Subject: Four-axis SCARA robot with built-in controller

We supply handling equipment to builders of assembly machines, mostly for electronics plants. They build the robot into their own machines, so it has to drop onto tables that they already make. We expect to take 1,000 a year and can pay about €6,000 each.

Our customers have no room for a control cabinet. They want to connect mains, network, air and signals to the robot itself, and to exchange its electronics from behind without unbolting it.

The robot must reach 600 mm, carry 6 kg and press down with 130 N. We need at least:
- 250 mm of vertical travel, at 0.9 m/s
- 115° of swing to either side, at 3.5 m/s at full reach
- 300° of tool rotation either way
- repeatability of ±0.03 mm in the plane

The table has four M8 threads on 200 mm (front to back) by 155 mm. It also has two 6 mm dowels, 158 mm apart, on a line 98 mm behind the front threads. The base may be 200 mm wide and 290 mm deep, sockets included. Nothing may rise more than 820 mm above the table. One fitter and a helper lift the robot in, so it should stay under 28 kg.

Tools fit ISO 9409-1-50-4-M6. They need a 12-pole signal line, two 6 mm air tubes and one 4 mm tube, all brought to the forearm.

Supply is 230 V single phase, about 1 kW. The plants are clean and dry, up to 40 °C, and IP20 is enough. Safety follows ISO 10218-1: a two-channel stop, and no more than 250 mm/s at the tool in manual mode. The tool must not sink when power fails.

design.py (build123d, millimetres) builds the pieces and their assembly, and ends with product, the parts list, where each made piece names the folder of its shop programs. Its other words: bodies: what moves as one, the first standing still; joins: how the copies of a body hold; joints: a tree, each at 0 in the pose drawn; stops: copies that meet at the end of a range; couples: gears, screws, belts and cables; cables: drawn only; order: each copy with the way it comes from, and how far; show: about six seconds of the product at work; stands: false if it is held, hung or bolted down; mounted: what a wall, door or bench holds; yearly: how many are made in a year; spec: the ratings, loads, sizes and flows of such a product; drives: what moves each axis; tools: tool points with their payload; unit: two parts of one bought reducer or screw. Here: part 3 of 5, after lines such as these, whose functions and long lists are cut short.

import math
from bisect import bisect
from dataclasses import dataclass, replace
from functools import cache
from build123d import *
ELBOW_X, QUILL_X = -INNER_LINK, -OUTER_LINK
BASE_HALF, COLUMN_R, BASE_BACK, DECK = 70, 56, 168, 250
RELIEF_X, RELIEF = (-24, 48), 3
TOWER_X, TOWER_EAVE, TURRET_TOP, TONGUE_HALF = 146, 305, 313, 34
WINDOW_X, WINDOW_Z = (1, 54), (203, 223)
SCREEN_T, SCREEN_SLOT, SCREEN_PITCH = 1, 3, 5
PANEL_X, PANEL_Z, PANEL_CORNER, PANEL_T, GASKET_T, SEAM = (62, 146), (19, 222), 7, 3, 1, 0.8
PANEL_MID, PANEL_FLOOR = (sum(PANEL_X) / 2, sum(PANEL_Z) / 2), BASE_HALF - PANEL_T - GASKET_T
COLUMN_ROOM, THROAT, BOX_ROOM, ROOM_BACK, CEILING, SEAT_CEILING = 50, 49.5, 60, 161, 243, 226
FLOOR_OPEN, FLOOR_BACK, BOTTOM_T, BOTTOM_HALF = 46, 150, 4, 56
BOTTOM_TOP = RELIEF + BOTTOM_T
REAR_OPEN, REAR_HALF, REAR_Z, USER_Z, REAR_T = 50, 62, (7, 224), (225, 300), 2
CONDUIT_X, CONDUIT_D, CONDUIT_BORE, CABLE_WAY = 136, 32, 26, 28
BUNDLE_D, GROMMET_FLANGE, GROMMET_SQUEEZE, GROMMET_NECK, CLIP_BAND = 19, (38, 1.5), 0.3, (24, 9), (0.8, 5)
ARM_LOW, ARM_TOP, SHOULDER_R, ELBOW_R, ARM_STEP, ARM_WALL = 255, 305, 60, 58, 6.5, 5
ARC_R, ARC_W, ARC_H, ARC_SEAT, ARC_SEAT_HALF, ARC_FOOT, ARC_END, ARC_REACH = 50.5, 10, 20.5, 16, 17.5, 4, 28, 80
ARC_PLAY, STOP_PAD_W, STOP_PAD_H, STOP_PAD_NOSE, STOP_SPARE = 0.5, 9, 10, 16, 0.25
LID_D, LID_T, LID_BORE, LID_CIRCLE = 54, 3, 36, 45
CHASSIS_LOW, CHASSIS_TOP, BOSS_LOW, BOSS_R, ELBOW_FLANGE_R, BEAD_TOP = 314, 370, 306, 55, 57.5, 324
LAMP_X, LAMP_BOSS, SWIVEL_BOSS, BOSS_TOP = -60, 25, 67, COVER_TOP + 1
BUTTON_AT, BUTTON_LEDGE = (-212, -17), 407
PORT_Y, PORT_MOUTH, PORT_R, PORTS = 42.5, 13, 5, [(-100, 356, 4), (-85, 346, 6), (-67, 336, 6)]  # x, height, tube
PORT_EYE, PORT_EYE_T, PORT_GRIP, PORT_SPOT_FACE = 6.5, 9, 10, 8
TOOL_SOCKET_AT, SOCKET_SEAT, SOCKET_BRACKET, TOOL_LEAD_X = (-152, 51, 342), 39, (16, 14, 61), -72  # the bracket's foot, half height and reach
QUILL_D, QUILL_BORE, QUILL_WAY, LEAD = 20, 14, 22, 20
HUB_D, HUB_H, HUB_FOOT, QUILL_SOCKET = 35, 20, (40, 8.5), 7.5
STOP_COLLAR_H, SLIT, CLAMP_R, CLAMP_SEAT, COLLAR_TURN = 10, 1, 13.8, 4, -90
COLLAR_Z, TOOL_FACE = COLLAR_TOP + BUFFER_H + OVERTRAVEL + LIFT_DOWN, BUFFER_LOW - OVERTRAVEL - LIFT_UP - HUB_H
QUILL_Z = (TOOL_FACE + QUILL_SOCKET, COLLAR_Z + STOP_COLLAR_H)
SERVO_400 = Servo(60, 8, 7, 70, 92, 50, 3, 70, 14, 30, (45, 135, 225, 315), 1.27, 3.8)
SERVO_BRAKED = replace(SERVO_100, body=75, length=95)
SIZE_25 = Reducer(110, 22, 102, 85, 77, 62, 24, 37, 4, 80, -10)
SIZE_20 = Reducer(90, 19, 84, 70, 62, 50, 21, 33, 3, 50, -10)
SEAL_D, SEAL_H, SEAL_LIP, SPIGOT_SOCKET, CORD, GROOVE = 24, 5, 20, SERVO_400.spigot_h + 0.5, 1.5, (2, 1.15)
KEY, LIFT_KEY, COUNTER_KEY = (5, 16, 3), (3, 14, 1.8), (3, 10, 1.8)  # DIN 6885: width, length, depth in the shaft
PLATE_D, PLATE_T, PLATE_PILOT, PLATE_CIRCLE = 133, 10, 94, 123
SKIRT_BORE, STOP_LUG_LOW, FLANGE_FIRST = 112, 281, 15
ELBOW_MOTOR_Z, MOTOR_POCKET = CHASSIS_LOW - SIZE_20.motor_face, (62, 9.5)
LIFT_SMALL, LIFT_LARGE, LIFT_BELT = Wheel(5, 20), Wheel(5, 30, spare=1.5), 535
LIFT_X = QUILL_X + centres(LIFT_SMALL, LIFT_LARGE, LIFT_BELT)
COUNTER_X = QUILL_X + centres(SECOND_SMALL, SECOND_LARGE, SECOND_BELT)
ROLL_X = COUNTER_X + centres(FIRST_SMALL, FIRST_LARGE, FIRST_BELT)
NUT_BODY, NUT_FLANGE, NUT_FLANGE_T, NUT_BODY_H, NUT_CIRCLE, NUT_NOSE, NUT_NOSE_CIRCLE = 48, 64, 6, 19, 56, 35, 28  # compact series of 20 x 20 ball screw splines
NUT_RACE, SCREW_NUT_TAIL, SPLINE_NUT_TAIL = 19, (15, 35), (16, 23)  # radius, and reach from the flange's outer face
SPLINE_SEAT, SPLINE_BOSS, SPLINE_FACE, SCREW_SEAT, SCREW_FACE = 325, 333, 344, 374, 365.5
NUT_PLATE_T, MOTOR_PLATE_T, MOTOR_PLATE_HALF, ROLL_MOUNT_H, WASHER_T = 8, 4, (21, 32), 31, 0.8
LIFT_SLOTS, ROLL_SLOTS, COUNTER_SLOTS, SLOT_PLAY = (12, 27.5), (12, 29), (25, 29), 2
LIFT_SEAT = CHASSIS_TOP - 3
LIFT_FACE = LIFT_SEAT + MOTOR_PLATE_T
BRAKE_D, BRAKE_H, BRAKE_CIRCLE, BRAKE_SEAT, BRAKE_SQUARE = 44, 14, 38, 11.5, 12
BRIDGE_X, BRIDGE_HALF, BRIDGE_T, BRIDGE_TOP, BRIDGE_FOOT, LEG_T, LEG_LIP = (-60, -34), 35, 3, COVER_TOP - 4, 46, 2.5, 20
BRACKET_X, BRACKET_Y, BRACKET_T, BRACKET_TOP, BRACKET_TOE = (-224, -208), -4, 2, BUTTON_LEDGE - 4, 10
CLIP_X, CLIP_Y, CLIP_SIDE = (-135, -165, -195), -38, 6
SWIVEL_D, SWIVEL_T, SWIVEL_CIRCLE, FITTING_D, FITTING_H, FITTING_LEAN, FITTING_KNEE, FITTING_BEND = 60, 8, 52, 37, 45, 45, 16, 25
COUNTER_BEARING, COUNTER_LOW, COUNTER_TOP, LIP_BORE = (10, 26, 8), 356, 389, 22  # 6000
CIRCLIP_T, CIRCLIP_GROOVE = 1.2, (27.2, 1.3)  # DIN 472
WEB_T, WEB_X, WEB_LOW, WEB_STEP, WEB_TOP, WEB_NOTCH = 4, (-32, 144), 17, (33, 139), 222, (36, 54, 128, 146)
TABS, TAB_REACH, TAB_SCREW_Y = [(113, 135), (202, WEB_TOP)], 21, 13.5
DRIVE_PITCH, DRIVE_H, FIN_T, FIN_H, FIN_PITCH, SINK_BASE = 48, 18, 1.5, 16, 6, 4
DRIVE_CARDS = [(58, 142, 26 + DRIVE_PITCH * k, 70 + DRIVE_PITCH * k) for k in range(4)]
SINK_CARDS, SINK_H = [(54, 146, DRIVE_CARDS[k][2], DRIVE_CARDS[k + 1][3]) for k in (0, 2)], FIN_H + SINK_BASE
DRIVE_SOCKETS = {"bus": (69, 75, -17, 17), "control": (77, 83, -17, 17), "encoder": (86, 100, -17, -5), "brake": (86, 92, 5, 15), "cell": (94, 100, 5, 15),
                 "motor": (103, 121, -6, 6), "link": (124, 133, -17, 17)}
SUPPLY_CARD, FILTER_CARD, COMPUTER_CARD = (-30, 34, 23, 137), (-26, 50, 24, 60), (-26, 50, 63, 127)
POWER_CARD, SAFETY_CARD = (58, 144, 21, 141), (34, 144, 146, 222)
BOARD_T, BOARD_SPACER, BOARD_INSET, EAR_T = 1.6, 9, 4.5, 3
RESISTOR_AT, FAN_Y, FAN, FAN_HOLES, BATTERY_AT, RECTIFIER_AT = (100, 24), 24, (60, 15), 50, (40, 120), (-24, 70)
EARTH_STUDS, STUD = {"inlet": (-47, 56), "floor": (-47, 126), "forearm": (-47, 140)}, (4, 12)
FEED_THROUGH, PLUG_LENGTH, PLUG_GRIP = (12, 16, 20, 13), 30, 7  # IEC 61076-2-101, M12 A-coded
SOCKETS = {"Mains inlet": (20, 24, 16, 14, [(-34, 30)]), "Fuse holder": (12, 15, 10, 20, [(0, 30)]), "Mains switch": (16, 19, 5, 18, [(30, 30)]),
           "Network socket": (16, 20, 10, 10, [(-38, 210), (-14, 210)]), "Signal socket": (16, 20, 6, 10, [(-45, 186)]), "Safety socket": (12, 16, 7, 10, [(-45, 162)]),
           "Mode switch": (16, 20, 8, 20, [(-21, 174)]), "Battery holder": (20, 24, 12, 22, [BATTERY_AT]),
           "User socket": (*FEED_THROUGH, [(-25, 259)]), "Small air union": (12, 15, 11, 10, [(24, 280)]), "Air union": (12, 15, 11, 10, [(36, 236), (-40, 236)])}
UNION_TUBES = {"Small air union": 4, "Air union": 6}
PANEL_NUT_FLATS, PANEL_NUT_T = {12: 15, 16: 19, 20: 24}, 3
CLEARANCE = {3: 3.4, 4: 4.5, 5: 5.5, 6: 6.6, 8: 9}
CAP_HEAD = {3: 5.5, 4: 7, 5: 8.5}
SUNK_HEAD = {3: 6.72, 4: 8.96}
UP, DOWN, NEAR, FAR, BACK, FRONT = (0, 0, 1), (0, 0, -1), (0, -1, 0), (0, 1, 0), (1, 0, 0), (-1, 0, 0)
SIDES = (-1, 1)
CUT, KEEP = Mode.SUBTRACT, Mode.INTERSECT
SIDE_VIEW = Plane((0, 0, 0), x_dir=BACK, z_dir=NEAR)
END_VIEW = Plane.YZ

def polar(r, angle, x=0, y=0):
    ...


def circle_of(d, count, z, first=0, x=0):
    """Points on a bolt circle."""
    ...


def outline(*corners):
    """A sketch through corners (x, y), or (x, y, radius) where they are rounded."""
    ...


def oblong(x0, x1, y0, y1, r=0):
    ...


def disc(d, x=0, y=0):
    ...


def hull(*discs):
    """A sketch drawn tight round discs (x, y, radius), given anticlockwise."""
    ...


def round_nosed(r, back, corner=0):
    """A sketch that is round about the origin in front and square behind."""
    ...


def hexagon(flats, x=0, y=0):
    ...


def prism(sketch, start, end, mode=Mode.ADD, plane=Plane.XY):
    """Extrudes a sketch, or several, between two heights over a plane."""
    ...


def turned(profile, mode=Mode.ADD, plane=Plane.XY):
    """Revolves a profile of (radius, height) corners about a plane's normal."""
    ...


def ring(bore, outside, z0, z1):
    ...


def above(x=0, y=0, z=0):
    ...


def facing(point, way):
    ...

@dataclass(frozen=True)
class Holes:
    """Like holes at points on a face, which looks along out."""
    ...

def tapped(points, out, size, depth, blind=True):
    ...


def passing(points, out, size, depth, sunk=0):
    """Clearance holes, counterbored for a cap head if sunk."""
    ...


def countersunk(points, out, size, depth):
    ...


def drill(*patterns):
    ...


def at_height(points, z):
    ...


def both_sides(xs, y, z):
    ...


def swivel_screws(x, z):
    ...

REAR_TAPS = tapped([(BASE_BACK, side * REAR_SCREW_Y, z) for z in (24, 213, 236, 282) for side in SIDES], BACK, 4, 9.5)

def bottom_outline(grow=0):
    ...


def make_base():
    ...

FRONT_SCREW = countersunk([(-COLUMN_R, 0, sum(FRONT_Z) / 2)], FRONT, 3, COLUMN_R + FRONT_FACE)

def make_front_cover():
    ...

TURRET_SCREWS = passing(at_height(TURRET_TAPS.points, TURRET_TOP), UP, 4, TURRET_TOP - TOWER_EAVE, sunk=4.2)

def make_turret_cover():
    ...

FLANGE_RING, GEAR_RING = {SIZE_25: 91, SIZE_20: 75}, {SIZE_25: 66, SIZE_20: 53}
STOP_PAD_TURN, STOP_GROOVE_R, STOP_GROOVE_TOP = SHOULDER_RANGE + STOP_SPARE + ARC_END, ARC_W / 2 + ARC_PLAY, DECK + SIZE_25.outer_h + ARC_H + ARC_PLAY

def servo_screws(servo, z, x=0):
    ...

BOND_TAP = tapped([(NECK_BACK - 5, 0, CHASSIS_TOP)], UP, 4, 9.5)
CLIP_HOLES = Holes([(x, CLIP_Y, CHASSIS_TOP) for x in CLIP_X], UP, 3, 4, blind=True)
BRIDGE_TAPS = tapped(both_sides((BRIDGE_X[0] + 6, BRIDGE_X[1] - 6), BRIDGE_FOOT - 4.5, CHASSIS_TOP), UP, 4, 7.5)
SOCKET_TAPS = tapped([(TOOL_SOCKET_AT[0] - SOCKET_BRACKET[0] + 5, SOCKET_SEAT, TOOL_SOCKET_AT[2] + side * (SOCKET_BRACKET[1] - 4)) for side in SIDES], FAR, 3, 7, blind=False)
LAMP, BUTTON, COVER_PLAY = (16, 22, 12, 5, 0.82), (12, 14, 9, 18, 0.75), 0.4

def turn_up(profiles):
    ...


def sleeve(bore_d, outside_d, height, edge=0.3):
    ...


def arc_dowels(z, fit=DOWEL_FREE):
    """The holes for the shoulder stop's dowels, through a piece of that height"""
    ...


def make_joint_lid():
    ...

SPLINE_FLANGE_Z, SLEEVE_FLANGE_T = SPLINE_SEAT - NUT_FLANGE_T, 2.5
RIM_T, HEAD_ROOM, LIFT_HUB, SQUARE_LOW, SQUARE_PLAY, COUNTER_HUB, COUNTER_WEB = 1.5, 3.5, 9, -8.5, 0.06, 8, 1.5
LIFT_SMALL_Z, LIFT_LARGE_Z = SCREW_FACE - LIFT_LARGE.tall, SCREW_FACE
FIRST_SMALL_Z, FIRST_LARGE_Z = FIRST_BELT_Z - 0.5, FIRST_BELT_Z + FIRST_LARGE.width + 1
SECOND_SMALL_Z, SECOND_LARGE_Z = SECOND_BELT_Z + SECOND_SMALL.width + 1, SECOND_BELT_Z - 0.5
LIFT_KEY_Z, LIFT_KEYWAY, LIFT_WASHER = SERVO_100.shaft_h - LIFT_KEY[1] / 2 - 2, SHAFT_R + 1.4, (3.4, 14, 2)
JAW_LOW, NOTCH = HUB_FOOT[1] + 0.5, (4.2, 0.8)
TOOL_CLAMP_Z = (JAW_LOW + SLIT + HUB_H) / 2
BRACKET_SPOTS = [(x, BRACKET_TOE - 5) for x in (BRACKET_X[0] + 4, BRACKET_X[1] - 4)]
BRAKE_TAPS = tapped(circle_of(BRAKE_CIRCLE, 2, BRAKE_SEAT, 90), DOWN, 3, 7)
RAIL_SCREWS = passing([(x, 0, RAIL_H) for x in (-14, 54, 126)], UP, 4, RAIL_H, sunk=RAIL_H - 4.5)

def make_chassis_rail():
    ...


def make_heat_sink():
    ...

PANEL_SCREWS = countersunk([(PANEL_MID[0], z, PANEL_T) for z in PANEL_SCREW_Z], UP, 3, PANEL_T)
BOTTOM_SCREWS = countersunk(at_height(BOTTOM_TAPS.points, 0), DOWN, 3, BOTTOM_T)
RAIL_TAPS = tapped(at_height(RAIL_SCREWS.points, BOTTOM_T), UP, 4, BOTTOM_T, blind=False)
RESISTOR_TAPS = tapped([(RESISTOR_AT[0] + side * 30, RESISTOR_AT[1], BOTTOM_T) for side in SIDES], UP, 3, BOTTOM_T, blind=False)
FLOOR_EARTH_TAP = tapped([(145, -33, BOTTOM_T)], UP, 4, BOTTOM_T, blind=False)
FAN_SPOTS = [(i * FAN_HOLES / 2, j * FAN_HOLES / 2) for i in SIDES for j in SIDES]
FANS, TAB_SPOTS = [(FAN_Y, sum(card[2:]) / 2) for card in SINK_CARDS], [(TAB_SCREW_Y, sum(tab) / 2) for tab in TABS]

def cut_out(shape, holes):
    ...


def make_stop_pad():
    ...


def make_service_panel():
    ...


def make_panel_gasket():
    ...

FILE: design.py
def screen_flat():
    """It keeps fingers out of an air window"""
    (x0, x1), (z0, z1), r = WINDOW_X, WINDOW_Z, SCREEN_SLOT / 2
    return cut_out(oblong(x0 - 1, x1 + 3, z0 - 5, z1 + 1, 4), [hull((x, z0 + 3, r), (x, z1 - 3, r)) for x in range(x0 + 4, x1 - 2, SCREEN_PITCH)])


def make_window_screen():
    with BuildPart() as screen:
        prism(screen_flat(), 0, SCREEN_T)
    return screen.part


def make_bottom_plate():
    with BuildPart() as plate:
        prism(bottom_outline(), 0, BOTTOM_T)
        drill(BOTTOM_SCREWS, RAIL_TAPS, RESISTOR_TAPS, FLOOR_EARTH_TAP)
    return plate.part


def back_panel_flat(low, high, holes=()):
    """The plate between two heights, with the holes for its sockets and screws."""
    places = [(thread + 0.3, place) for thread, *_, places in SOCKETS.values() for place in places] + [(CLEARANCE[4], p[1:]) for p in REAR_TAPS.points]
    return cut_out(oblong(-REAR_HALF, REAR_HALF, low, high, 5), [*(disc(d, y, z) for d, (y, z) in places if low < z < high), *holes])


def connector_panel_flat():
    holes = [disc(CLEARANCE[4], *place) for place in [*TAB_SPOTS, RECTIFIER_AT]] + [disc(STUD[0], *place) for place in EARTH_STUDS.values()]
    for y, z in FANS:
        holes += [disc(CLEARANCE[3], y + u, z + v) for u, v in FAN_SPOTS]
        for k in range(-3, 4):
            half = round(math.sqrt(26 ** 2 - (7.5 * k) ** 2)) - 2
            holes.append(hull((y - half, z + 7.5 * k, 2.25), (y + half, z + 7.5 * k, 2.25)))
    return back_panel_flat(*REAR_Z, holes)


def make_connector_panel():
    with BuildPart() as panel:
        prism(connector_panel_flat(), 0, REAR_T)
    return panel.part


def make_user_panel():
    with BuildPart() as panel:
        prism(back_panel_flat(*USER_Z), 0, REAR_T)
    return panel.part


def card_middle(card):
    return (card[0] + card[1]) / 2, (card[2] + card[3]) / 2


def card_size(card):
    return card[1] - card[0], card[3] - card[2]


def ear_spots(card):
    """A bought module's two screws, about its middle: they lie on its longer side's axis."""
    wide, high = card_size(card)
    return [(side * (wide / 2 - 4), 0) if wide > high else (0, side * (high / 2 - 4)) for side in SIDES]


def board_spots(card):
    wide, high = card_size(card)
    return [(i * (wide / 2 - BOARD_INSET), j * (high / 2 - BOARD_INSET)) for i in SIDES for j in SIDES]


def on_web(card, side, lift=0):
    """A card's place: side 1 looks toward +y."""
    x, z = card_middle(card)
    return Location(Plane((x, side * (WEB_T / 2 + lift), z), x_dir=(-side, 0, 0), z_dir=(0, side, 0)))


MODULES = [(SUPPLY_CARD, 1), (FILTER_CARD, -1), (COMPUTER_CARD, -1)]
BOARDS = POWER_CARD, SAFETY_CARD
WEB_SPOTS = [(card, spot) for card in (*DRIVE_CARDS, *(card for card, _ in MODULES)) for spot in ear_spots(card)] + [(card, spot) for card in BOARDS for spot in board_spots(card)]

WEB_TAPS = tapped([(card_middle(card)[0] + u, -WEB_T / 2, card_middle(card)[1] + v) for card, (u, v) in WEB_SPOTS], NEAR, 3, WEB_T, blind=False)
TAB_HOLES = passing([(BASE_BACK, *spot) for spot in TAB_SPOTS], BACK, 4, WEB_T)
WEB_BEND = 4
TAB_ROOT = BASE_BACK - WEB_T - WEB_BEND


def web_outline(back):
    (front, edge), (nose, step), (x0, x1, z0, z1), (lower, upper) = WEB_X, WEB_STEP, WEB_NOTCH, TABS
    return outline((front, WEB_LOW, 4), (edge, WEB_LOW, 4), (edge, lower[0], 4), (back, lower[0]), (back, lower[1]), (edge, lower[1], 4), (edge, upper[0], 4), (back, upper[0]),
                   (back, WEB_TOP), (nose, WEB_TOP, 4), (nose, z1, 3), (x1, z1, 4), (x1, z0, 4), (x0, z0, 4), (x0, step, 3), (front, step, 4))


def make_electronics_chassis():
    half, inside = WEB_T / 2, BASE_BACK - WEB_T
    with BuildPart() as chassis:
        prism(web_outline(TAB_ROOT), -half, half, plane=SIDE_VIEW)
        for tab in TABS:
            prism(outline((TAB_ROOT, -half), (BASE_BACK, -half, WEB_BEND + WEB_T), (BASE_BACK, TAB_REACH), (inside, TAB_REACH), (inside, half, WEB_BEND), (TAB_ROOT, half)), *tab)
        drill(WEB_TAPS, TAB_HOLES)
    return chassis.part


BRIDGE_SWIVEL_TAPS = tapped(swivel_screws(0, BRIDGE_T), UP, 3, BRIDGE_T, blind=False)
LAMP_TAP = tapped([(LAMP_X, 0, BRIDGE_T)], UP, LAMP[0], BRIDGE_T, blind=False)
BRIDGE_SCREWS = countersunk(both_sides((BRIDGE_X[0] + 4.5, BRIDGE_X[1] - 4.5), LEG_LIP + 5, BRIDGE_T), UP, 3, BRIDGE_T)
LEG_TOP, LEG_MID = BRIDGE_TOP - BRIDGE_T, sum(BRIDGE_X) / 2
LIP_HOLES = passing(at_height(BRIDGE_SCREWS.points[1::2], LEG_TOP), UP, 3, LEG_T)
LEG_HOLES = passing(at_height(BRIDGE_TAPS.points[1::2], CHASSIS_TOP + LEG_T), UP, 4, LEG_T)
# A key goes down through bridge and lips to the rear screws of the lift's motor plate
KEY_WAY = Holes([(LEG_MID, LIFT_SLOTS[1] - 0.5, LEG_TOP)], UP, 5.5, LEG_T)


def bridge_flat():
    """It carries the swivel behind its two legs, and the lamp on a tongue."""
    plate = (Rot(0, 0, 180) * round_nosed(BRIDGE_HALF - 2, -BRIDGE_X[0], 2) + disc(LAMP_BOSS, LAMP_X)).face()
    x, y, _ = KEY_WAY.points[0]
    return cut_out(plate, [disc(CABLE_WAY), *(disc(KEY_WAY.d + 1.5, x, side * y) for side in SIDES)])


def make_harness_bridge():
    with BuildPart() as bridge:
        prism(bridge_flat(), 0, BRIDGE_T)
        drill(BRIDGE_SWIVEL_TAPS, BRIDGE_SCREWS, LAMP_TAP)
    return bridge.part


def make_bridge_leg():
    t, inside = LEG_T, BRIDGE_HALF - LEG_T
    with BuildPart() as leg:
        prism(outline((BRIDGE_FOOT, CHASSIS_TOP + t), (BRIDGE_HALF, CHASSIS_TOP + t, t), (BRIDGE_HALF, LEG_TOP, 2 * t), (LEG_LIP, LEG_TOP), (LEG_LIP, LEG_TOP - t),
                      (inside, LEG_TOP - t, t), (inside, CHASSIS_TOP, 2 * t), (BRIDGE_FOOT, CHASSIS_TOP)), *BRIDGE_X, plane=END_VIEW)
        drill(LIP_HOLES, LEG_HOLES, KEY_WAY)
    return leg.part


BRACKET_LOW = CHASSIS_TOP + NUT_PLATE_T
BRACKET_HOLES = passing(at_height(BRACKET_SPOTS, BRACKET_LOW + BRACKET_T), UP, 3, BRACKET_T)
BUTTON_HOLE = Holes([(*BUTTON_AT, BRACKET_TOP)], UP, BUTTON[0] + 0.3, BRACKET_T)


def button_shelf():
    """The bracket's top, from its bend outward."""
    (x, y), root = BUTTON_AT, BRACKET_Y - 2 * BRACKET_T
    return outline((BRACKET_X[0], root), (BRACKET_X[0], y - 4, 4), (x - 4, y - 9, 4), (x + 9, y - 9, 8), (x + 9, y + 4, 4), (BRACKET_X[1], root))


def make_button_bracket():
    t, back, front = BRACKET_T, BRACKET_Y, BRACKET_Y - BRACKET_T
    with BuildPart() as bracket:
        prism(outline((BRACKET_TOE, BRACKET_LOW + t), (back, BRACKET_LOW + t, t), (back, BRACKET_TOP, 2 * t), (front - t, BRACKET_TOP), (front - t, BRACKET_TOP - t),
                      (front, BRACKET_TOP - t, t), (front, BRACKET_LOW, 2 * t), (BRACKET_TOE, BRACKET_LOW)), *BRACKET_X, plane=END_VIEW)
        prism(button_shelf(), BRACKET_TOP - t, BRACKET_TOP)
        drill(BRACKET_HOLES, BUTTON_HOLE)
    return bracket.part


SOCKET_HOLE = Holes([TOOL_SOCKET_AT], BACK, FEED_THROUGH[0] + 0.3, BRACKET_T)
SOCKET_FOOT_HOLES = passing([(x, y + BRACKET_T, z) for x, y, z in SOCKET_TAPS.points], FAR, 3, BRACKET_T)


def make_socket_bracket():
    """It holds the tool socket beside the forearm"""
    (x, _, z), (foot, half, reach), t = TOOL_SOCKET_AT, SOCKET_BRACKET, BRACKET_T
    with BuildPart() as bracket:
        prism(outline((x - foot, SOCKET_SEAT), (x, SOCKET_SEAT, 2 * t), (x, reach), (x - t, reach), (x - t, SOCKET_SEAT + t, t), (x - foot, SOCKET_SEAT + t)), z - half, z + half)
        drill(SOCKET_HOLE, SOCKET_FOOT_HOLES)
    return bracket.part


def bare_board(card):
    wide, high = card_size(card)
    with BuildPart() as board:
        prism(cut_out(oblong(-wide / 2, wide / 2, -high / 2, high / 2), [disc(3.2, *spot) for spot in board_spots(card)]), 0, BOARD_T)
    return board.part


def make_power_board():
    return bare_board(POWER_CARD)


def make_safety_board():
    return bare_board(SAFETY_CARD)


# ---------------------------------------------------------------- bought pieces, modelled to their sizes

def shank(size, length):
    tip = 0.12 * size
    return [(0, -length), (size / 2 - tip, -length), (size / 2, tip - length)]


@cache
def make_cap_screw(size, length):
    r = CAP_HEAD[size] / 2
    with BuildPart() as screw:
        turned([*shank(size, length), (size / 2, 0), (r, 0), (r, 0.9 * size), (0.9 * r, size), (0, size)])
        prism(hexagon({3: 2.5, 4: 3, 5: 4}[size]), 0.45 * size, size, CUT)
    return screw.part


@cache
def make_button_screw(size, length):
    r, high = 0.95 * size, 0.55 * size
    with BuildPart() as screw:
        turned([*shank(size, length), (size / 2, 0), (r, 0), (r, 0.15 * high), (0.8 * r, 0.72 * high, size / 2), (0.42 * r, high), (0, high)])
        prism(hexagon({3: 2, 4: 2.5}[size]), 0.4 * high, high, CUT)
    return screw.part


@cache
def make_countersunk_screw(size, length):
    r = SUNK_HEAD[size] / 2
    with BuildPart() as screw:
        turned([*shank(size, length), (size / 2, size / 2 - r), (r, 0), (0, 0)])
        prism(hexagon({3: 2, 4: 2.5}[size]), -0.44 * size, 0, CUT)
    return screw.part


@cache
def make_set_screw(size, length):
    with BuildPart() as screw:
        turned([*shank(size, length), (size / 2, 0), (0, 0)])
        prism(hexagon(size / 2), -size / 2, 0, CUT)
    return screw.part


@cache
def make_nut(size, flats, high):
    with BuildPart() as nut:
        prism(cut_out(hexagon(flats), [disc(size)]), 0, high)
    return nut.part


@cache
def make_lock_nut(size):
    flats, body, high = {3: (5.5, 2.4, 4), 4: (7, 2.9, 5)}[size]
    with BuildPart() as nut:
        add(make_nut(size, flats, body))
        turned([(size / 2, body), (flats / 2 - 0.15, body), (flats / 2 - 0.55, high), (size / 2, high)])
    return nut.part


def make_pin(d, length):
    edge = d / 10
    with BuildPart() as pin:
        turned([(0, 0), (d / 2 - edge, 0), (d / 2, edge), (d / 2, length - edge), (d / 2 - edge, length), (0, length)])
    return pin.part


def make_stud():
    d, length = STUD
    with BuildPart() as stud:
        turned([(0, 0), (d / 2, 0), (d / 2, length - 0.48), (d / 2 - 0.48, length), (0, length)])
    return stud.part


def make_circlip():
    outside, lug = CIRCLIP_GROOVE[0], COUNTER_BEARING[1] / 2 - 2.2
    with BuildPart() as circlip:
        prism([cut_out(disc(outside), [disc(outside - 4.4, 0.6)]), *(disc(4.4, *polar(lug, side * 32)) for side in SIDES)], 0, CIRCLIP_T)
        prism([outline((0, 0), polar(outside, -20), polar(outside, 20)), *(disc(2, *polar(lug, side * 32)) for side in SIDES)], 0, CIRCLIP_T, CUT)
    return circlip.part


def make_lead_clip():
    """It holds a 3 mm lead that runs along x."""
    half, stem = CLIP_SIDE / 2, CLIP_HOLES.d / 2 + 0.04
    with BuildPart() as clip:
        prism(oblong(-half, half, -half, half, 0.5), 0, CLIP_SIDE - 0.5)
        turned([(0, -3.5), (stem - 0.4, -3.5), (stem, -3), (stem, 0), (0, 0)])
        prism(disc(3, 0, half), -half, half, CUT, END_VIEW)
        prism(oblong(-half, half, -1.1, 1.1), half, CLIP_SIDE, CUT)
    return clip.part


@cache
def make_ring(bore_d, outside_d, high):
    with BuildPart() as piece:
        turned(ring(bore_d, outside_d, 0, high))
    return piece.part


@cache
def make_o_ring(bore_d):
    with BuildPart() as o_ring:
        Torus((bore_d + CORD) / 2, CORD / 2)
    return o_ring.part


def make_lip_seal():
    r, outside = SERVO_400.shaft / 2, SEAL_D / 2 + 0.1
    with BuildPart() as seal:
        turned([(r + 0.8, 0), (outside, 0), (outside, SEAL_H), (outside - 1.5, SEAL_H), (outside - 1.5, 1.5),
                (r + 1.8, 1.5), (r + 1.8, SEAL_H - 0.5), (r + 0.6, SEAL_H - 0.5), (r, SEAL_H - 1.5)])
    return seal.part


KEY_Z = SERVO_400.shaft_h - KEY[1] / 2 - 1


def key_outline(key, middle):
    wide, length, _ = key
    return hull(*((0, middle + side * (length - wide) / 2, wide / 2) for side in SIDES))


def make_key(size, middle, r):
    """A key as it lies in the +x side of its shaft."""
    wide, _, deep = size
    with BuildPart() as key:
        prism(key_outline(size, middle), r - deep, r - deep + wide, plane=END_VIEW)
    return key.part


def power_socket(servo):
    """The middle of the servo's power socket, on its +y side."""
    return Vector(0, servo.side / 2 + 5, 9 - servo.body)


def encoder_socket(servo):
    return Vector(0, 14, -servo.length - 3) if servo is SERVO_400 else Vector(0, servo.side / 2 + 3, 10 - servo.length)


@cache
def make_servo(servo):
    """The case with its stator. The face is z = 0 and the shaft points up."""
    half, c = servo.side / 2, servo.circle / 2 / math.sqrt(2)
    with BuildPart() as case:
        prism(oblong(-half, half, -half, half, servo.corner), -servo.body, 0)
        prism([Rot(0, 0, 90 * k) * oblong(c - 4.2, c + 14, c - 4.2, c + 14, 4.2) for k in range(4)], -servo.body, -servo.flange, CUT)
        prism(disc(servo.spigot - 0.02), 0, servo.spigot_h)
        at = power_socket(servo)
        prism(oblong(-6, 6, half, at.Y + 5, 1), at.Z - 7, at.Z + 7)
        r, room = servo.shaft / 2 + 0.03, servo.side / 4 + 0.5
        turned([(0, -servo.body), (r, -servo.body), (r, 8 - servo.body), (room, 8 - servo.body), (room, -10), (r, -10), (r, servo.spigot_h), (0, servo.spigot_h)], CUT)
        drill(passing([(-x, y, z) for x, y, z in servo_screws(servo, 0)], UP, 4, servo.flange))
    return case.part


@cache
def make_encoder(servo):
    r, at = servo.side / 2 - 2, encoder_socket(servo)
    with BuildPart() as encoder:
        turned([(0, -servo.length), (r, -servo.length, 2), (r, -servo.body), (r - 4, -servo.body), (r - 4, -servo.body - 8), (0, -servo.body - 8)])
        prism(oblong(-6, 6, at.Y - 6, at.Y + 4, 1), at.Z - 4, at.Z + 4)
    return encoder.part


SHAFT_END_TAP, LIFT_END_TAP = tapped([(0, 0, SERVO_400.shaft_h)], UP, 5, 10), tapped([(0, 0, SERVO_BRAKED.shaft_h)], UP, 3, 7)


@cache
def make_rotor(servo):
    r, core, disk = servo.shaft / 2, servo.side / 4, servo.side / 2 - 8
    low = -servo.body - 5
    with BuildPart() as rotor:
        turned([(0, low), (disk, low), (disk, low + 2), (r, low + 2), (r, 8.05 - servo.body), (core, 8.05 - servo.body), (core, -10.05), (r, -10.05),
                (r, servo.shaft_h - 0.5), (r - 0.5, servo.shaft_h), (0, servo.shaft_h)])
        if servo is SERVO_400:
            prism(key_outline(KEY, KEY_Z), r - KEY[2], r + 1, CUT, END_VIEW)
            drill(SHAFT_END_TAP)
        else:
            prism(oblong(-r - 1, 0.5 - r, -r, r), servo.spigot_h + 0.5, servo.shaft_h, CUT)
        if servo is SERVO_BRAKED:
            prism(key_outline(LIFT_KEY, LIFT_KEY_Z), r - LIFT_KEY[2], r + 1, CUT, END_VIEW)
            drill(LIFT_END_TAP)
    return rotor.part


def race(r, low, high, depth=3):
    """The outline of a row of rollers or balls, between an inner ring and its outer ring."""
    middle = (low + high) / 2
    return [(r, low), (r, middle - depth), (r + depth, middle), (r, middle + depth), (r, high)]


def flange_holes(unit):
    return passing(circle_of(unit.outer_circle, 12, unit.outer_h, FLANGE_FIRST), UP, unit.thread, unit.outer_h)


def flange_dowels(unit):
    return [arc_dowels(unit.outer_h)] if unit is SIZE_25 else []


def inner_ring_taps(unit):
    return tapped(circle_of(unit.gear_circle, 16, unit.inner_h), UP, unit.thread, 3 * unit.thread)


def make_flexspline(unit):
    r, brim = unit.cup / 2, FLANGE_RING[unit] / 2 - 1.5
    with BuildPart() as flexspline:
        turned([(brim, 0), (unit.outer / 2 - 0.01, 0), (unit.outer / 2 - 0.01, 3), (r, 3), (r, unit.height - 1), (r - 0.6, unit.height - 1), (r - 0.6, 2.4), (brim, 2.4)])
        drill(flange_holes(unit), *flange_dowels(unit))
    return flexspline.part


def make_roller_outer_ring(unit):
    with BuildPart() as outer:
        turned([(unit.outer / 2 - 0.01, unit.outer_h), (unit.outer / 2 - 0.01, 3), (unit.gear / 2 + 1.05, 3), *race(unit.gear / 2 + 1.05, 4, unit.outer_h)[1:]])
        drill(flange_holes(unit), *flange_dowels(unit))
    return outer.part


def make_roller_inner_ring(unit):
    r = unit.cup / 2 + 1.5
    with BuildPart() as inner:
        turned([(r, unit.inner_h), (r, 4), *race(unit.gear / 2 + 1, 4, unit.outer_h)[:-1], (unit.gear / 2 + 1, unit.inner_h)])
        drill(inner_ring_taps(unit))
    return inner.part


def make_ring_gear(unit):
    with BuildPart() as gear:
        turned(ring(unit.cup + 0.1, unit.gear - 0.02, unit.inner_h, unit.height))
        drill(passing(circle_of(unit.gear_circle, 16, unit.height), UP, unit.thread, unit.height - unit.inner_h))
    return gear.part


def wave_generator_web(unit):
    return unit.motor_face + SERVO_400.shaft_h + 3


def make_wave_generator(unit):
    """A keyed cam inside a flexible ball bearing."""
    r, low, top, web, shaft = unit.cup / 2 - 0.65, unit.height - 11, unit.height - 2, wave_generator_web(unit), SERVO_400.shaft / 2
    with BuildPart() as generator:
        turned([(shaft, 3), (12, 3), (12, low), (r - 5.8, low), (r - 5.8, top), (5.5, top), (5.5, web), (2.75, web), (2.75, web - 3), (shaft, web - 3)])
        turned(ring(2 * r - 2.4, 2 * r, low, top))
        with Locations(*circle_of(2 * r - 7, 23, (low + top) / 2)):
            Sphere(2.5)
        prism(oblong(0, shaft + 2.3, -KEY[0] / 2, KEY[0] / 2), 3, web - 3, CUT)
    return generator.part


def make_nut_bearing():
    """The flanged outer ring in which a ball nut turns."""
    with BuildPart() as bearing:
        turned([(NUT_BODY / 2 - 0.01, NUT_BODY_H), (NUT_BODY / 2 - 0.01, NUT_FLANGE_T), (NUT_FLANGE / 2 - 0.01, NUT_FLANGE_T),
                (NUT_FLANGE / 2 - 0.01, 0), *race(NUT_RACE + 0.05, 0, NUT_BODY_H, 2)])
        drill(passing(circle_of(NUT_CIRCLE, 6, NUT_FLANGE_T, 30), UP, 4, NUT_FLANGE_T))
    return bearing.part


def spline_rows(d):
    return [disc(d, *polar(QUILL_D / 2 + 0.8, 45 + 90 * k)) for k in range(4)]


SPLINE_NUT_TAPS = tapped(circle_of(NUT_NOSE_CIRCLE, 6, SPLINE_FACE - SPLINE_FLANGE_Z), UP, 3, 10)
SCREW_NUT_NOSE_TAPS = tapped(circle_of(NUT_NOSE_CIRCLE, 6, SCREW_FACE - SCREW_SEAT), DOWN, 3, 10)


def make_spline_nut():
    r, face, nose = QUILL_D / 2 + 0.03, SPLINE_FACE - SPLINE_FLANGE_Z, NUT_NOSE / 2 - 0.01
    tail, reach = SPLINE_NUT_TAIL
    with BuildPart() as nut:
        turned([(r, -reach), (tail, -reach), (tail, 0), *race(NUT_RACE, 0, NUT_BODY_H, 2), (nose, NUT_BODY_H), (nose, face), (r, face)])
        prism(spline_rows(2.94), 2 - reach, face - 2)
        drill(SPLINE_NUT_TAPS)
    return nut.part


def make_screw_nut():
    r, face, nose = QUILL_D / 2 + 0.03, SCREW_FACE - SCREW_SEAT, NUT_NOSE / 2 - 0.01
    tail, reach = SCREW_NUT_TAIL
    with BuildPart() as nut:
        turned([(r, face), (nose, face), (nose, 0), *race(NUT_RACE, 0, NUT_BODY_H, 2), (tail, NUT_BODY_H), (tail, reach), (r, reach)])
        drill(SCREW_NUT_NOSE_TAPS)
    return nut.part


def make_quill():
    """The hollow shaft with its spline grooves and the notches for tool flange and collar; its helical ball track is left smooth"""
    length, r, (wide, deep) = QUILL_Z[1] - QUILL_Z[0], QUILL_D / 2, NOTCH
    with BuildPart() as quill:
        turn_up(sleeve(QUILL_BORE, QUILL_D, length, 0.5))
        prism(spline_rows(3), 0, length, CUT)
        for turn, z in ((0, TOOL_CLAMP_Z - QUILL_SOCKET), (COLLAR_TURN, length - STOP_COLLAR_H / 2)):
            prism(Rot(0, 0, turn) * oblong(-r - 1, deep - r, -5, 5), z - wide / 2, z + wide / 2, CUT)
    return quill.part


def make_belt(a, b, distance):
    """Its back and cords, from a pulley at the origin to one further along x; its teeth, which lie in the grooves, are left off"""
    back = {3: 1.2, 5: 1.7}[a.pitch]
    with BuildPart() as belt:
        prism(cut_out(hull((0, 0, a.r + back), (distance, 0, b.r + back)), [hull((0, 0, a.r + 0.01), (distance, 0, b.r + 0.01))]), 0, a.width)
    return belt.part


BRAKE_SCREWS = passing(at_height(BRAKE_TAPS.points, 0), DOWN, 3, BRAKE_H, sunk=3.2)


def make_brake():
    """Coil, springs and armature, round the friction disc."""
    r = BRAKE_D / 2 - 0.01
    with BuildPart() as brake:
        turned([(8.5, 0), (r, 0), (r, BRAKE_H), (8.5, BRAKE_H), (8.5, 12), (15.5, 12), (15.5, 8.9), (8.5, 8.9)])
        drill(BRAKE_SCREWS)
    return brake.part


def make_brake_disc():
    half = BRAKE_SQUARE / 2
    with BuildPart() as friction:
        prism(cut_out(disc(30.8), [oblong(-half, half, -half, half)]), 8.95, 11.95)
    return friction.part


SWIVEL_SCREWS = countersunk(swivel_screws(0, SWIVEL_T), UP, 3, SWIVEL_T)


SWIVEL_RECESS, SWIVEL_RACE, SWIVEL_NECK = GROMMET_FLANGE[1] - GROMMET_SQUEEZE, 16, SWIVEL_T + 0.3


def make_grommet():
    """The swivel's flange clamps its brim, and a band draws its neck tight on the bundle. Its slit is left off"""
    (brim, thick), (neck, low), body = GROMMET_FLANGE, GROMMET_NECK, CABLE_WAY / 2 + 0.25
    with BuildPart() as grommet:
        turned([(BUNDLE_D / 2, -low), (neck / 2, -low), (neck / 2, -BRIDGE_T), (body, -BRIDGE_T), (body, 0), (brim / 2, 0), (brim / 2, thick), (BUNDLE_D / 2, thick)])
    return grommet.part


def make_swivel_flange():
    room = GROMMET_FLANGE[0] / 2 + 0.5
    with BuildPart() as flange:
        turned([(SWIVEL_D / 2, SWIVEL_T, 0.5), (SWIVEL_D / 2, 0), (room, 0), (room, SWIVEL_RECESS), *race(SWIVEL_RACE + 0.05, SWIVEL_RECESS, SWIVEL_T, 2)])
        drill(SWIVEL_SCREWS)
    return flange.part


def fitting_stem():
    r, low = SWIVEL_RACE, SWIVEL_RECESS + 0.8
    return [(CONDUIT_BORE / 2, low), (r, low), *race(r, SWIVEL_RECESS, SWIVEL_T, 2)[1:-1], (r, SWIVEL_NECK)]


def swivel_neck(play=0):
    """The bead round which the angled fitting's shells close."""
    r, z = CONDUIT_BORE / 2 + play, SWIVEL_NECK
    return [(r + 1.5, z), (r + 1.5, z + 2 - play), (r + 2.5, z + 2 - play), (r + 2.5, z + 3.5 + play), (CONDUIT_BORE / 2, z + 3.5 + play)]


def make_swivel_ring():
    with BuildPart() as swivel:
        turned([*fitting_stem(), *swivel_neck()])
    return swivel.part


def fitting_grip(low):
    """The sleeve that locks onto the conduit."""
    r, mouth = FITTING_D / 2, CONDUIT_D / 2 + 0.2
    return [(r - 1.2, low), (r - 1.2, low + 2), (r + 0.3, low + 2), (r + 0.3, low + 5), (r - 0.3, low + 5), (r - 0.3, FITTING_H - 12), (r, FITTING_H - 12), (r, FITTING_H),
            (mouth, FITTING_H), (mouth, FITTING_H - 15), (CONDUIT_BORE / 2, FITTING_H - 15)]


def make_straight_fitting():
    with BuildPart() as fitting:
        turned([*fitting_stem(), *fitting_grip(SWIVEL_T + 8)])
        prism(cut_out(hexagon(FITTING_D - 2), [disc(CONDUIT_BORE)]), SWIVEL_NECK, SWIVEL_T + 8)
        for side in SIDES:
            prism(oblong(*sorted((side * 17.5, side * 19.8)), -4, 4), FITTING_H - 6, FITTING_H - 1)
    return fitting.part


FITTING_SLANT = Plane(Pos(0, 0, FITTING_KNEE) * Rot(0, FITTING_LEAN, 0))


@cache
def angled_fitting():
    r, slant, run = FITTING_D / 2 - 1, FITTING_SLANT, FITTING_BEND * math.tan(math.radians(FITTING_LEAN) / 2)
    with BuildPart() as fitting:
        turned([(0, -r), (r - 0.2, -r, r - 0.5), *fitting_grip(16)[1:-1], (0, FITTING_H - 15)], plane=slant)
        prism(disc(2 * r - 1.5), SWIVEL_NECK, FITTING_KNEE - 1)
        prism(disc(80), -20, SWIVEL_NECK, CUT)
        turned([(0, SWIVEL_NECK), *swivel_neck(0.02), (0, swivel_neck(0.02)[-1][1])], CUT)
        prism(oblong(-21.5, -17, -5, 5), 20, 21.5, plane=slant)
        prism(oblong(-20, -17.5, -4, 4), FITTING_H - 12, FITTING_H - 4, plane=slant)
        start, knee, end = Vector(0, 0, FITTING_KNEE - run), slant.origin + slant.z_dir * run, slant.origin + slant.z_dir * FITTING_H
        way = Wire([Edge.make_line((0, 0, -1), start), Edge.make_tangent_arc(start, UP, knee), Edge.make_line(knee, end)])
        sweep(above(z=-1) * disc(CONDUIT_BORE), way, mode=CUT)
    return fitting.part


def snap_locks(play, mode):
    """Two barbed tongues in the wall of the angled fitting, or with play their pockets."""
    back, face, long, barb = CONDUIT_BORE / 2 + 0.6 - 20 * play, CONDUIT_BORE / 2 + 1.6 + play, 7.5 + play, 6 - play
    tongue = [(back, 0), (face, 0), (face, barb), (face + 0.4, barb), (face + 8 * play, long), (back, long)]
    prism([outline(*((side * x, y) for x, y in tongue)) for side in SIDES], 22 - play, 28 + play, mode, FITTING_SLANT)


def make_fitting_shell(side):
    """The angled fitting opens into two shells, so that the forearm's cover lifts off along the conduit"""
    with BuildPart() as shell:
        add(angled_fitting())
        prism(oblong(-80, 80, *sorted((0, side * 40))), 0, 100, KEEP)
        snap_locks(*((0.05, CUT) if side > 0 else (0, Mode.ADD)))
    return shell.part


@cache
def make_socket(thread, head_d, head_h, inside, mouth=0.6, edge=0.8):
    """A round part for a panel: its head stands on z = 0, and a nut holds it from below."""
    r, threaded = head_d / 2, min(7, inside - 1)
    with BuildPart() as socket:
        turned([(0, -inside), (thread / 2 - 1, -inside), (thread / 2 - 1, -threaded), (thread / 2, -threaded), (thread / 2, 0), (r, 0),
                (r, head_h, edge), (r * mouth, head_h), (r * mouth, head_h - 2), (0, head_h - 2)])
    return socket.part


def make_union(name):
    _, _, head_h, inside, _ = SOCKETS[name]
    with BuildPart() as union:
        add(make_socket(*SOCKETS[name][:4]))
        prism(disc(UNION_TUBES[name]), -inside, head_h, CUT)
    return union.part


def make_lens(socket, high):
    _, head_d, head_h, _, mouth = socket
    r = head_d / 2 * mouth
    with BuildPart() as lens:
        turned([(0, head_h - 2), (r, head_h - 2), (r, head_h + high, min(high, r - 0.5)), (0, head_h + high)])
    return lens.part


def make_port(tube):
    """A union elbow that opens forward and upward. Each leg has a collet and seal behind its release ring, and a stop for the tube; a mounting eye lies between them."""
    body, neck, legs = PORT_R - 0.2, PORT_R - 1.2, [Plane((0, 0, 0), z_dir=way) for way in (FRONT, UP)]
    with BuildPart() as port:
        Sphere(body - 0.1)
        for leg in legs:
            turned([(0, 0), (body, 0), (body, PORT_GRIP), (neck, PORT_GRIP), (neck, PORT_MOUTH - 1.8), (PORT_R, PORT_MOUTH - 1.8), (PORT_R, PORT_MOUTH), (0, PORT_MOUTH)], plane=leg)
        prism(cut_out(disc(6, -PORT_EYE, PORT_EYE), [disc(3.2, -PORT_EYE, PORT_EYE)]), -PORT_R, PORT_EYE_T - PORT_R, plane=SIDE_VIEW)
        for leg, way in zip(legs, (tube / 2 - 1, tube / 2 - 0.9)):
            turned([(0, -way), (way, -way), (way, PORT_MOUTH - PORT_GRIP), (tube / 2, PORT_MOUTH - PORT_GRIP), (tube / 2, PORT_MOUTH), (0, PORT_MOUTH)], CUT, leg)
    return port.part


@cache
def make_feed_through():
    """A plug screws into its head, and another onto its tail. Its shoulder stands on z = 0, and a nut holds it from below."""
    thread, head_d, head_h, inside = FEED_THROUGH
    with BuildPart() as socket:
        turned([(0, -inside), (thread / 2, -inside), (thread / 2, 0), (head_d / 2, 0), (head_d / 2, head_h, 0.8), (0, head_h)])
        turned(ring(8.2, thread, head_h - PLUG_GRIP, head_h), CUT)
        prism([disc(0.8, x, y) for d, count in ((6, 9), (2.4, 3)) for x, y, _ in circle_of(d, count, 0)], head_h - 6, head_h, CUT)
        prism(oblong(3.6, 4.6, -0.7, 0.7), head_h - 6, head_h, CUT)
    return socket.part


@cache
def make_plug():
    """It is moulded onto the tool's lead. The origin is on the socket's end, over which its nut screws."""
    r, thread = 7.25, FEED_THROUGH[0] / 2
    with BuildPart() as plug:
        turned([(0, 0), (thread, 0), (thread, PLUG_GRIP), (r, PLUG_GRIP), (r, -5), (6, -5), (6, -15), (4, PLUG_GRIP - PLUG_LENGTH), (0, PLUG_GRIP - PLUG_LENGTH)])
    return plug.part


def module_plate(card):
    wide, high = card_size(card)
    prism(cut_out(oblong(-wide / 2, wide / 2, -high / 2, high / 2, 2), [disc(CLEARANCE[3], *spot) for spot in ear_spots(card)]), 0, EAR_T)


def make_heat_plate(card):
    with BuildPart() as plate:
        module_plate(card)
    return plate.part


def make_drive_card():
    """Power module, board and sockets."""
    middle = card_middle(DRIVE_CARDS[0])[0]
    with BuildPart() as card:
        prism(oblong(-20, 20, -12, 12), EAR_T, 7)
        prism(oblong(-34, 34, -21, 21), 7, 8.6)
        prism([oblong(middle - x1, middle - x0, low, high) for x0, x1, low, high in DRIVE_SOCKETS.values()], 8.6, DRIVE_H)
    return card.part


def make_computer_card():
    """Processor, heat sink, and five low locking headers with their plugs in."""
    headers = [(x, x + 16, 18, 26) for x in (-28, -8, 12)] + [(17, 25, -28, -16), (17, 25, -10, 6)]
    with BuildPart() as card:
        prism(oblong(-22, 22, -20, 20), EAR_T, 8)
        prism(oblong(-30, 30, -30, 30), 8, 9.6)
        prism([oblong(*header) for header in headers], 9.6, 17)
        prism([oblong(x0 + 1, x1 - 1, y0 + 1, y1 - 1, 1) for x0, x1, y0, y1 in headers], 17, 23)
        prism(oblong(-26, 6, -24, 8), 9.6, 12)
        prism([oblong(x, x + 1.5, -24, 8) for x in range(-26, 6, 5)], 12, 22)
    return card.part


TERMINAL, FILTER_HALF = (5, 28, 20), 24


@cache
def make_terminal():
    """A shrouded terminal block, with its back on x = 0."""
    deep, wide, high = TERMINAL
    with BuildPart() as block:
        prism(oblong(0, deep, -wide / 2, wide / 2), EAR_T, EAR_T + high)
        prism([disc(3, deep / 2, y) for y in (-8, 0, 8)], EAR_T + high - 2, EAR_T + high, CUT)
    return block.part


def make_supply():
    wide, high = card_size(SUPPLY_CARD)
    with BuildPart() as supply:
        module_plate(SUPPLY_CARD)
        prism(oblong(-wide / 2, wide / 2 - TERMINAL[0], 8 - high / 2, high / 2 - 8, 1), EAR_T, 30)
        prism([oblong(x, x + 3, -30, 30) for x in range(-25, 22, 7)], 29, 30, CUT)
    return supply.part


def make_mains_filter():
    _, high = card_size(FILTER_CARD)
    with BuildPart() as mains_filter:
        module_plate(FILTER_CARD)
        prism(oblong(-FILTER_HALF, FILTER_HALF, -high / 2, high / 2, 3), EAR_T, 26)
    return mains_filter.part


RECTIFIER_T, RECTIFIER_TABS = 8, [(i * 9, j * 9) for i in SIDES for j in SIDES]


def make_rectifier():
    with BuildPart() as rectifier:
        prism(cut_out(oblong(-14.3, 14.3, -14.3, 14.3, 2), [disc(5.2)]), 0, RECTIFIER_T)
        prism([oblong(x - 3.15, x + 3.15, y - 0.4, y + 0.4) for x, y in RECTIFIER_TABS], RECTIFIER_T, RECTIFIER_T + 10)
    return rectifier.part

def make_resistor():
    with BuildPart() as resistor:
        prism(cut_out(oblong(-34, 34, -14, 14, 2), [disc(CLEARANCE[3], side * 30) for side in SIDES]), 0, EAR_T)
        prism(oblong(-25, 25, -8, 8), EAR_T, 16)
        prism([oblong(-25, 25, y, y + 1.5) for y in (-5.25, -0.75, 3.75)], 14, 16, CUT)
    return resistor.part


def fan_frame(side):
    half = side / 2
    return cut_out(oblong(-half, half, -half, half, 4), [disc(CLEARANCE[3], *spot) for spot in FAN_SPOTS])


def make_fan():
    side, deep = FAN
    with BuildPart() as fan:
        prism(cut_out(fan_frame(side), [disc(side - 3)]), 0, deep)
        prism(disc(24), 0, 2)
        prism([oblong(-side / 2 + 1, side / 2 - 1, -1.5, 1.5), oblong(-1.5, 1.5, -side / 2 + 1, side / 2 - 1)], 0, 2)
        prism(disc(8), 2, deep - 3)
    return fan.part


def make_impeller():
    with BuildPart() as impeller:
        turned([(4.05, 2.1), (12, 2.1), (12, FAN[1] - 1), (0, FAN[1] - 1), (0, FAN[1] - 2.9), (4.05, FAN[1] - 2.9)])
        for k in range(7):
            prism(outline((-5, 3.5), (-4, 3.5), (5, 13), (4, 13)), 10, 27, plane=END_VIEW.rotated((0, 0, k * 360 / 7)))
    return impeller.part


def make_fan_filter():
    with BuildPart() as guard:
        prism(fan_frame(FAN[0] + 2), 0, 4)
        prism([oblong(-21, 21, y - 2.25, y + 2.25) for y in (7.5 * k for k in range(-3, 4))], 0, 4, CUT)
    return guard.part


# ---------------------------------------------------------------- assembly

FOREARM = Pos(ELBOW_X, 0, 0)
QUILL = FOREARM * Pos(QUILL_X, 0, 0)
FLIP = Rot(0, 180, 0)
SHOULDER_PLATE, SHOULDER_UNIT, SHOULDER_STOP = Pos(0, 0, DECK - PLATE_T), Pos(0, 0, DECK), Pos(0, 0, DECK + SIZE_25.outer_h)
ELBOW_SERVO, ELBOW_UNIT = FOREARM * Pos(0, 0, ELBOW_MOTOR_Z) * FLIP, FOREARM * Pos(0, 0, CHASSIS_LOW) * FLIP
LIFT_PLATE, ROLL_MOUNT = FOREARM * Pos(LIFT_X, 0, LIFT_SEAT), FOREARM * Pos(ROLL_X, 0, CHASSIS_TOP)
LIFT_SERVO, ROLL_SERVO = FOREARM * Pos(LIFT_X, 0, LIFT_FACE) * FLIP, ROLL_MOUNT * Pos(0, 0, ROLL_MOUNT_H) * FLIP
BRAKE = ROLL_MOUNT * Pos(0, 0, BRAKE_SEAT - BRAKE_H)
COUNTER = FOREARM * Pos(COUNTER_X, 0, 0)
COUNTERSHAFT = COUNTER * Pos(0, 0, SECOND_SMALL_Z) * Rot(180, 0, 0)
LIFT_PULLEY, ROLL_PULLEY = FOREARM * Pos(LIFT_X, 0, LIFT_SMALL_Z) * Rot(0, 0, 180), FOREARM * Pos(ROLL_X, 0, FIRST_SMALL_Z)
SCREW_PULLEY, SPLINE_PULLEY = QUILL * Pos(0, 0, LIFT_LARGE_Z) * FLIP, QUILL * Pos(0, 0, SECOND_LARGE_Z)
COUNTER_PULLEY, NUT_PLATE = COUNTER * Pos(0, 0, FIRST_LARGE_Z) * Rot(180, 0, 0), QUILL * Pos(0, 0, CHASSIS_TOP)
TOOL, COLLAR = QUILL * Pos(0, 0, TOOL_FACE), QUILL * Pos(0, 0, COLLAR_Z) * Rot(0, 0, COLLAR_TURN)
LOWER_SLEEVE = QUILL * Pos(0, 0, SPLINE_FLANGE_Z) * FLIP
BELT_FLANGE = SCREW_PULLEY * Pos(0, 0, LIFT_LARGE.tall - HEAD_ROOM)
STOP_PADS = [Rot(0, 0, side * STOP_PAD_TURN) * Pos(ARC_R, 0, STOP_GROOVE_TOP - STOP_PAD_H * (side > 0)) * Rot(90 - 90 * side, 0, 0) for side in SIDES]
LIDS = Pos(0, 0, ARM_TOP - LID_T), Pos(ELBOW_X, 0, ARM_LOW + LID_T) * FLIP
SWIVELS = Pos(CONDUIT_X, 0, TURRET_TOP), FOREARM * Pos(0, 0, BRIDGE_TOP)
STOP_BLOCK, BRIDGE = FOREARM * Pos(0, 0, CHASSIS_LOW) * Rot(180, 0, 0), FOREARM * Pos(0, 0, LEG_TOP)
LAMP_AT, BUTTON_PLACE = FOREARM * Pos(LAMP_X, 0, BRIDGE_TOP), FOREARM * Pos(*BUTTON_AT, BRACKET_TOP)
BOTTOM, REAR = Pos(0, 0, RELIEF), Location(END_VIEW.offset(BASE_BACK))
HATCHES = [Pos(PANEL_MID[0], 0, 0) * Rot(0, 0, turn) * Pos(-PANEL_MID[0], 0, 0) * Location(SIDE_VIEW.offset(PANEL_FLOOR)) for turn in (0, 180)]
FAN_PLACES = [REAR * Pos(*place) for place in FANS]
PORT_PLACES, TOOL_SOCKET = [FOREARM * Pos(x, -PORT_Y, z) for x, z, _ in PORTS], FOREARM * Pos(-BRACKET_T, 0, 0) * facing(TOOL_SOCKET_AT, FRONT)
EARTH_SEATS = BOTTOM * FLOOR_EARTH_TAP.seats()[0], FOREARM * BOND_TAP.seats()[0]
STUD_SEATS = [REAR * Pos(*place) * FLIP for place in EARTH_STUDS.values()]
SUPPLY_TERMINALS = Pos(card_size(SUPPLY_CARD)[0] / 2 - TERMINAL[0], -30), Pos(-18, card_size(SUPPLY_CARD)[1] / 2 - 8) * Rot(0, 0, 90)


def on(place, seats):
    return [place * seat for seat in seats]


def socket_places(name):
    return [REAR * Pos(y, z, REAR_T) for y, z in SOCKETS[name][-1]]


def nut_places(thread):
    return [place * Pos(0, 0, -REAR_T - PANEL_NUT_T) for name in SOCKETS if SOCKETS[name][0] == thread for place in socket_places(name)]


def panel_nut(thread):
    return make_nut(thread, PANEL_NUT_FLATS[thread], PANEL_NUT_T)


def ring_in_groove(face, way):
    return Pos(0, 0, face + way * GROOVE[1] / 2)


if __name__ == "__main__":
    seal, key, lid, stop_pad, bridge_leg = make_lip_seal(), make_key(KEY, KEY_Z, SERVO_400.shaft / 2), make_joint_lid(), make_stop_pad(), make_bridge_leg()
    panel, gasket, screen, swivel_flange, nut_bearing = make_service_panel(), make_panel_gasket(), make_window_screen(), make_swivel_flange(), make_nut_bearing()
    washer, stud, drive_plate, drive_card = make_ring(4.3, 9, WASHER_T), make_stud(), make_heat_plate(DRIVE_CARDS[0]), make_drive_card()
    grommet, lead_clip, band_bore = make_grommet(), make_lead_clip(), GROMMET_NECK[0] - 2 * GROMMET_SQUEEZE
    large, units = (SHOULDER_PLATE, ELBOW_SERVO), ((SHOULDER_UNIT, SIZE_25), (ELBOW_UNIT, SIZE_20))
    clamps = (COLLAR, STOP_COLLAR_H / 2), (TOOL, TOOL_CLAMP_Z)
    webs = [place * Pos(0, 0, wave_generator_web(unit)) for place, unit in units]
    bearings = [COUNTER * Pos(0, 0, z) for z in (COUNTER_LOW, COUNTER_TOP - COUNTER_BEARING[2])]
    posts = [on_web(card, -1) * Pos(*spot) for card in BOARDS for spot in board_spots(card)]
    socket = {name: make_union(name) if name in UNION_TUBES else make_socket(*sizes[:4]) for name, sizes in SOCKETS.items()}
    heat_sink, fan, impeller, fan_filter = make_heat_sink(), make_fan(), make_impeller(), make_fan_filter()
    assembly = Compound(children=[
        Location() * make_base(),  # Base-1
        Location() * make_front_cover(),  # Front cover-1
        FRONT_SCREW.seats()[0] * make_countersunk_screw(3, 16),  # Front cover screw-1
        Location() * make_turret_cover(),  # Turret cover-1
        *[seat * make_cap_screw(4, 12) for seat in TURRET_SCREWS.seats()],  # Turret screw
        *[place * gasket for place in HATCHES],  # Panel gasket
        *[place * Pos(0, 0, GASKET_T) * panel for place in HATCHES],  # Service panel
        *[place * seat * make_countersunk_screw(3, 10) for place in HATCHES for seat in PANEL_SCREWS.seats(GASKET_T)],  # Service panel screw
        *[Location(SIDE_VIEW.offset(depth)) * screen for depth in (THROAT - SCREEN_T, -THROAT)],  # Window screen
        BOTTOM * make_bottom_plate(),  # Bottom plate-1
        *[seat * make_countersunk_screw(3, 8) for seat in on(BOTTOM, BOTTOM_SCREWS.seats())],  # Bottom screw
        Pos(0, 0, BOTTOM_TOP) * make_chassis_rail(),  # Chassis rail-1
        *[seat * make_cap_screw(4, 8) for seat in on(Pos(0, 0, BOTTOM_TOP), RAIL_SCREWS.seats())],  # Chassis screw
        Location() * make_electronics_chassis(),  # Electronics chassis-1
        *[REAR * Pos(*spot, REAR_T) * make_button_screw(4, 12) for spot in TAB_SPOTS],  # Tab screw
        *[REAR * Pos(*spot, -WEB_T) * FLIP * make_lock_nut(4) for spot in TAB_SPOTS],  # Tab nut
        *[on_web(card, 1) * heat_sink for card in SINK_CARDS],  # Heat sink
        *[on_web(card, 1, SINK_H) * drive_plate for card in DRIVE_CARDS],  # Drive heat plate
        *[on_web(card, 1, SINK_H) * drive_card for card in DRIVE_CARDS],  # Servo drive
        *[on_web(card, 1, SINK_H + EAR_T) * Pos(*spot) * make_cap_screw(3, 30) for card in DRIVE_CARDS for spot in ear_spots(card)],  # Drive screw
        on_web(SUPPLY_CARD, 1) * make_supply(),  # Control supply-1
        *[on_web(SUPPLY_CARD, 1) * place * make_terminal() for place in SUPPLY_TERMINALS],  # Supply terminal
        on_web(FILTER_CARD, -1) * make_mains_filter(),  # Mains filter-1
        *[on_web(FILTER_CARD, -1) * Rot(0, 0, turn) * Pos(FILTER_HALF, 0) * make_terminal() for turn in (0, 180)],  # Filter terminal
        on_web(COMPUTER_CARD, -1) * make_heat_plate(COMPUTER_CARD),  # Computer heat plate-1
        on_web(COMPUTER_CARD, -1) * make_computer_card(),  # Motion computer-1
        *[on_web(card, side, EAR_T) * Pos(*spot) * make_cap_screw(3, 6) for card, side in MODULES for spot in ear_spots(card)],  # Module screw
        *[post * make_ring(3.2, 6, BOARD_SPACER) for post in posts],  # Board spacer
        on_web(POWER_CARD, -1, BOARD_SPACER) * make_power_board(),  # Power board-1
        on_web(SAFETY_CARD, -1, BOARD_SPACER) * make_safety_board(),  # Safety board-1
        *[post * Pos(0, 0, BOARD_SPACER + BOARD_T) * make_cap_screw(3, 14) for post in posts],  # Board screw
        Pos(*RESISTOR_AT, BOTTOM_TOP) * make_resistor(),  # Braking resistor-1
        *[seat * make_cap_screw(3, 6) for seat in on(BOTTOM, RESISTOR_TAPS.seats(EAR_T))],  # Resistor screw
        REAR * make_connector_panel(),  # Connector panel-1
        REAR * make_user_panel(),  # User panel-1
        *[seat * make_button_screw(4, 8) for seat in REAR_TAPS.seats(REAR_T)],  # Connector panel screw
        *[place * make_socket(*SOCKETS["Mains inlet"][:4], edge=4.5) for place in socket_places("Mains inlet")],  # Mains inlet
        *[place * socket["Fuse holder"] for place in socket_places("Fuse holder")],  # Fuse holder
        *[place * socket["Mains switch"] for place in socket_places("Mains switch")],  # Mains switch
        *[place * socket["Network socket"] for place in socket_places("Network socket")],  # Network socket
        *[place * socket["Signal socket"] for place in socket_places("Signal socket")],  # Signal socket
        *[place * socket["Safety socket"] for place in socket_places("Safety socket")],  # Safety socket
        *[place * socket["Mode switch"] for place in socket_places("Mode switch")],  # Mode switch
        *[place * make_feed_through() for place in socket_places("User socket")],  # User socket
        *[place * Pos(0, 0, -FEED_THROUGH[3]) * make_plug() for place in (*socket_places("User socket"), TOOL_SOCKET)],  # Tool lead plug
        *[place * socket["Battery holder"] for place in socket_places("Battery holder")],  # Battery holder
        *[place * socket["Small air union"] for place in socket_places("Small air union")],  # Small air union
        *[place * socket["Air union"] for place in socket_places("Air union")],  # Air union
        *[place * panel_nut(12) for place in nut_places(12)],  # Panel nut M12
        *[place * panel_nut(16) for place in nut_places(16)],  # Panel nut M16
        *[place * panel_nut(20) for place in nut_places(20)],  # Panel nut M20
        *[seat * Pos(0, 0, -REAR_T) * stud for seat in STUD_SEATS],  # Earth stud
        *[seat * Pos(0, 0, WASHER_T) * make_lock_nut(4) for seat in STUD_SEATS],  # Earth nut
        REAR * Pos(*RECTIFIER_AT) * FLIP * make_rectifier(),  # Rectifier-1
        REAR * Pos(*RECTIFIER_AT, REAR_T) * make_button_screw(4, 16),  # Rectifier screw-1
        REAR * Pos(*RECTIFIER_AT, -RECTIFIER_T - 3.2) * make_nut(4, 7, 3.2),  # Rectifier nut-1
        *[place * FLIP * fan for place in FAN_PLACES],  # Fan
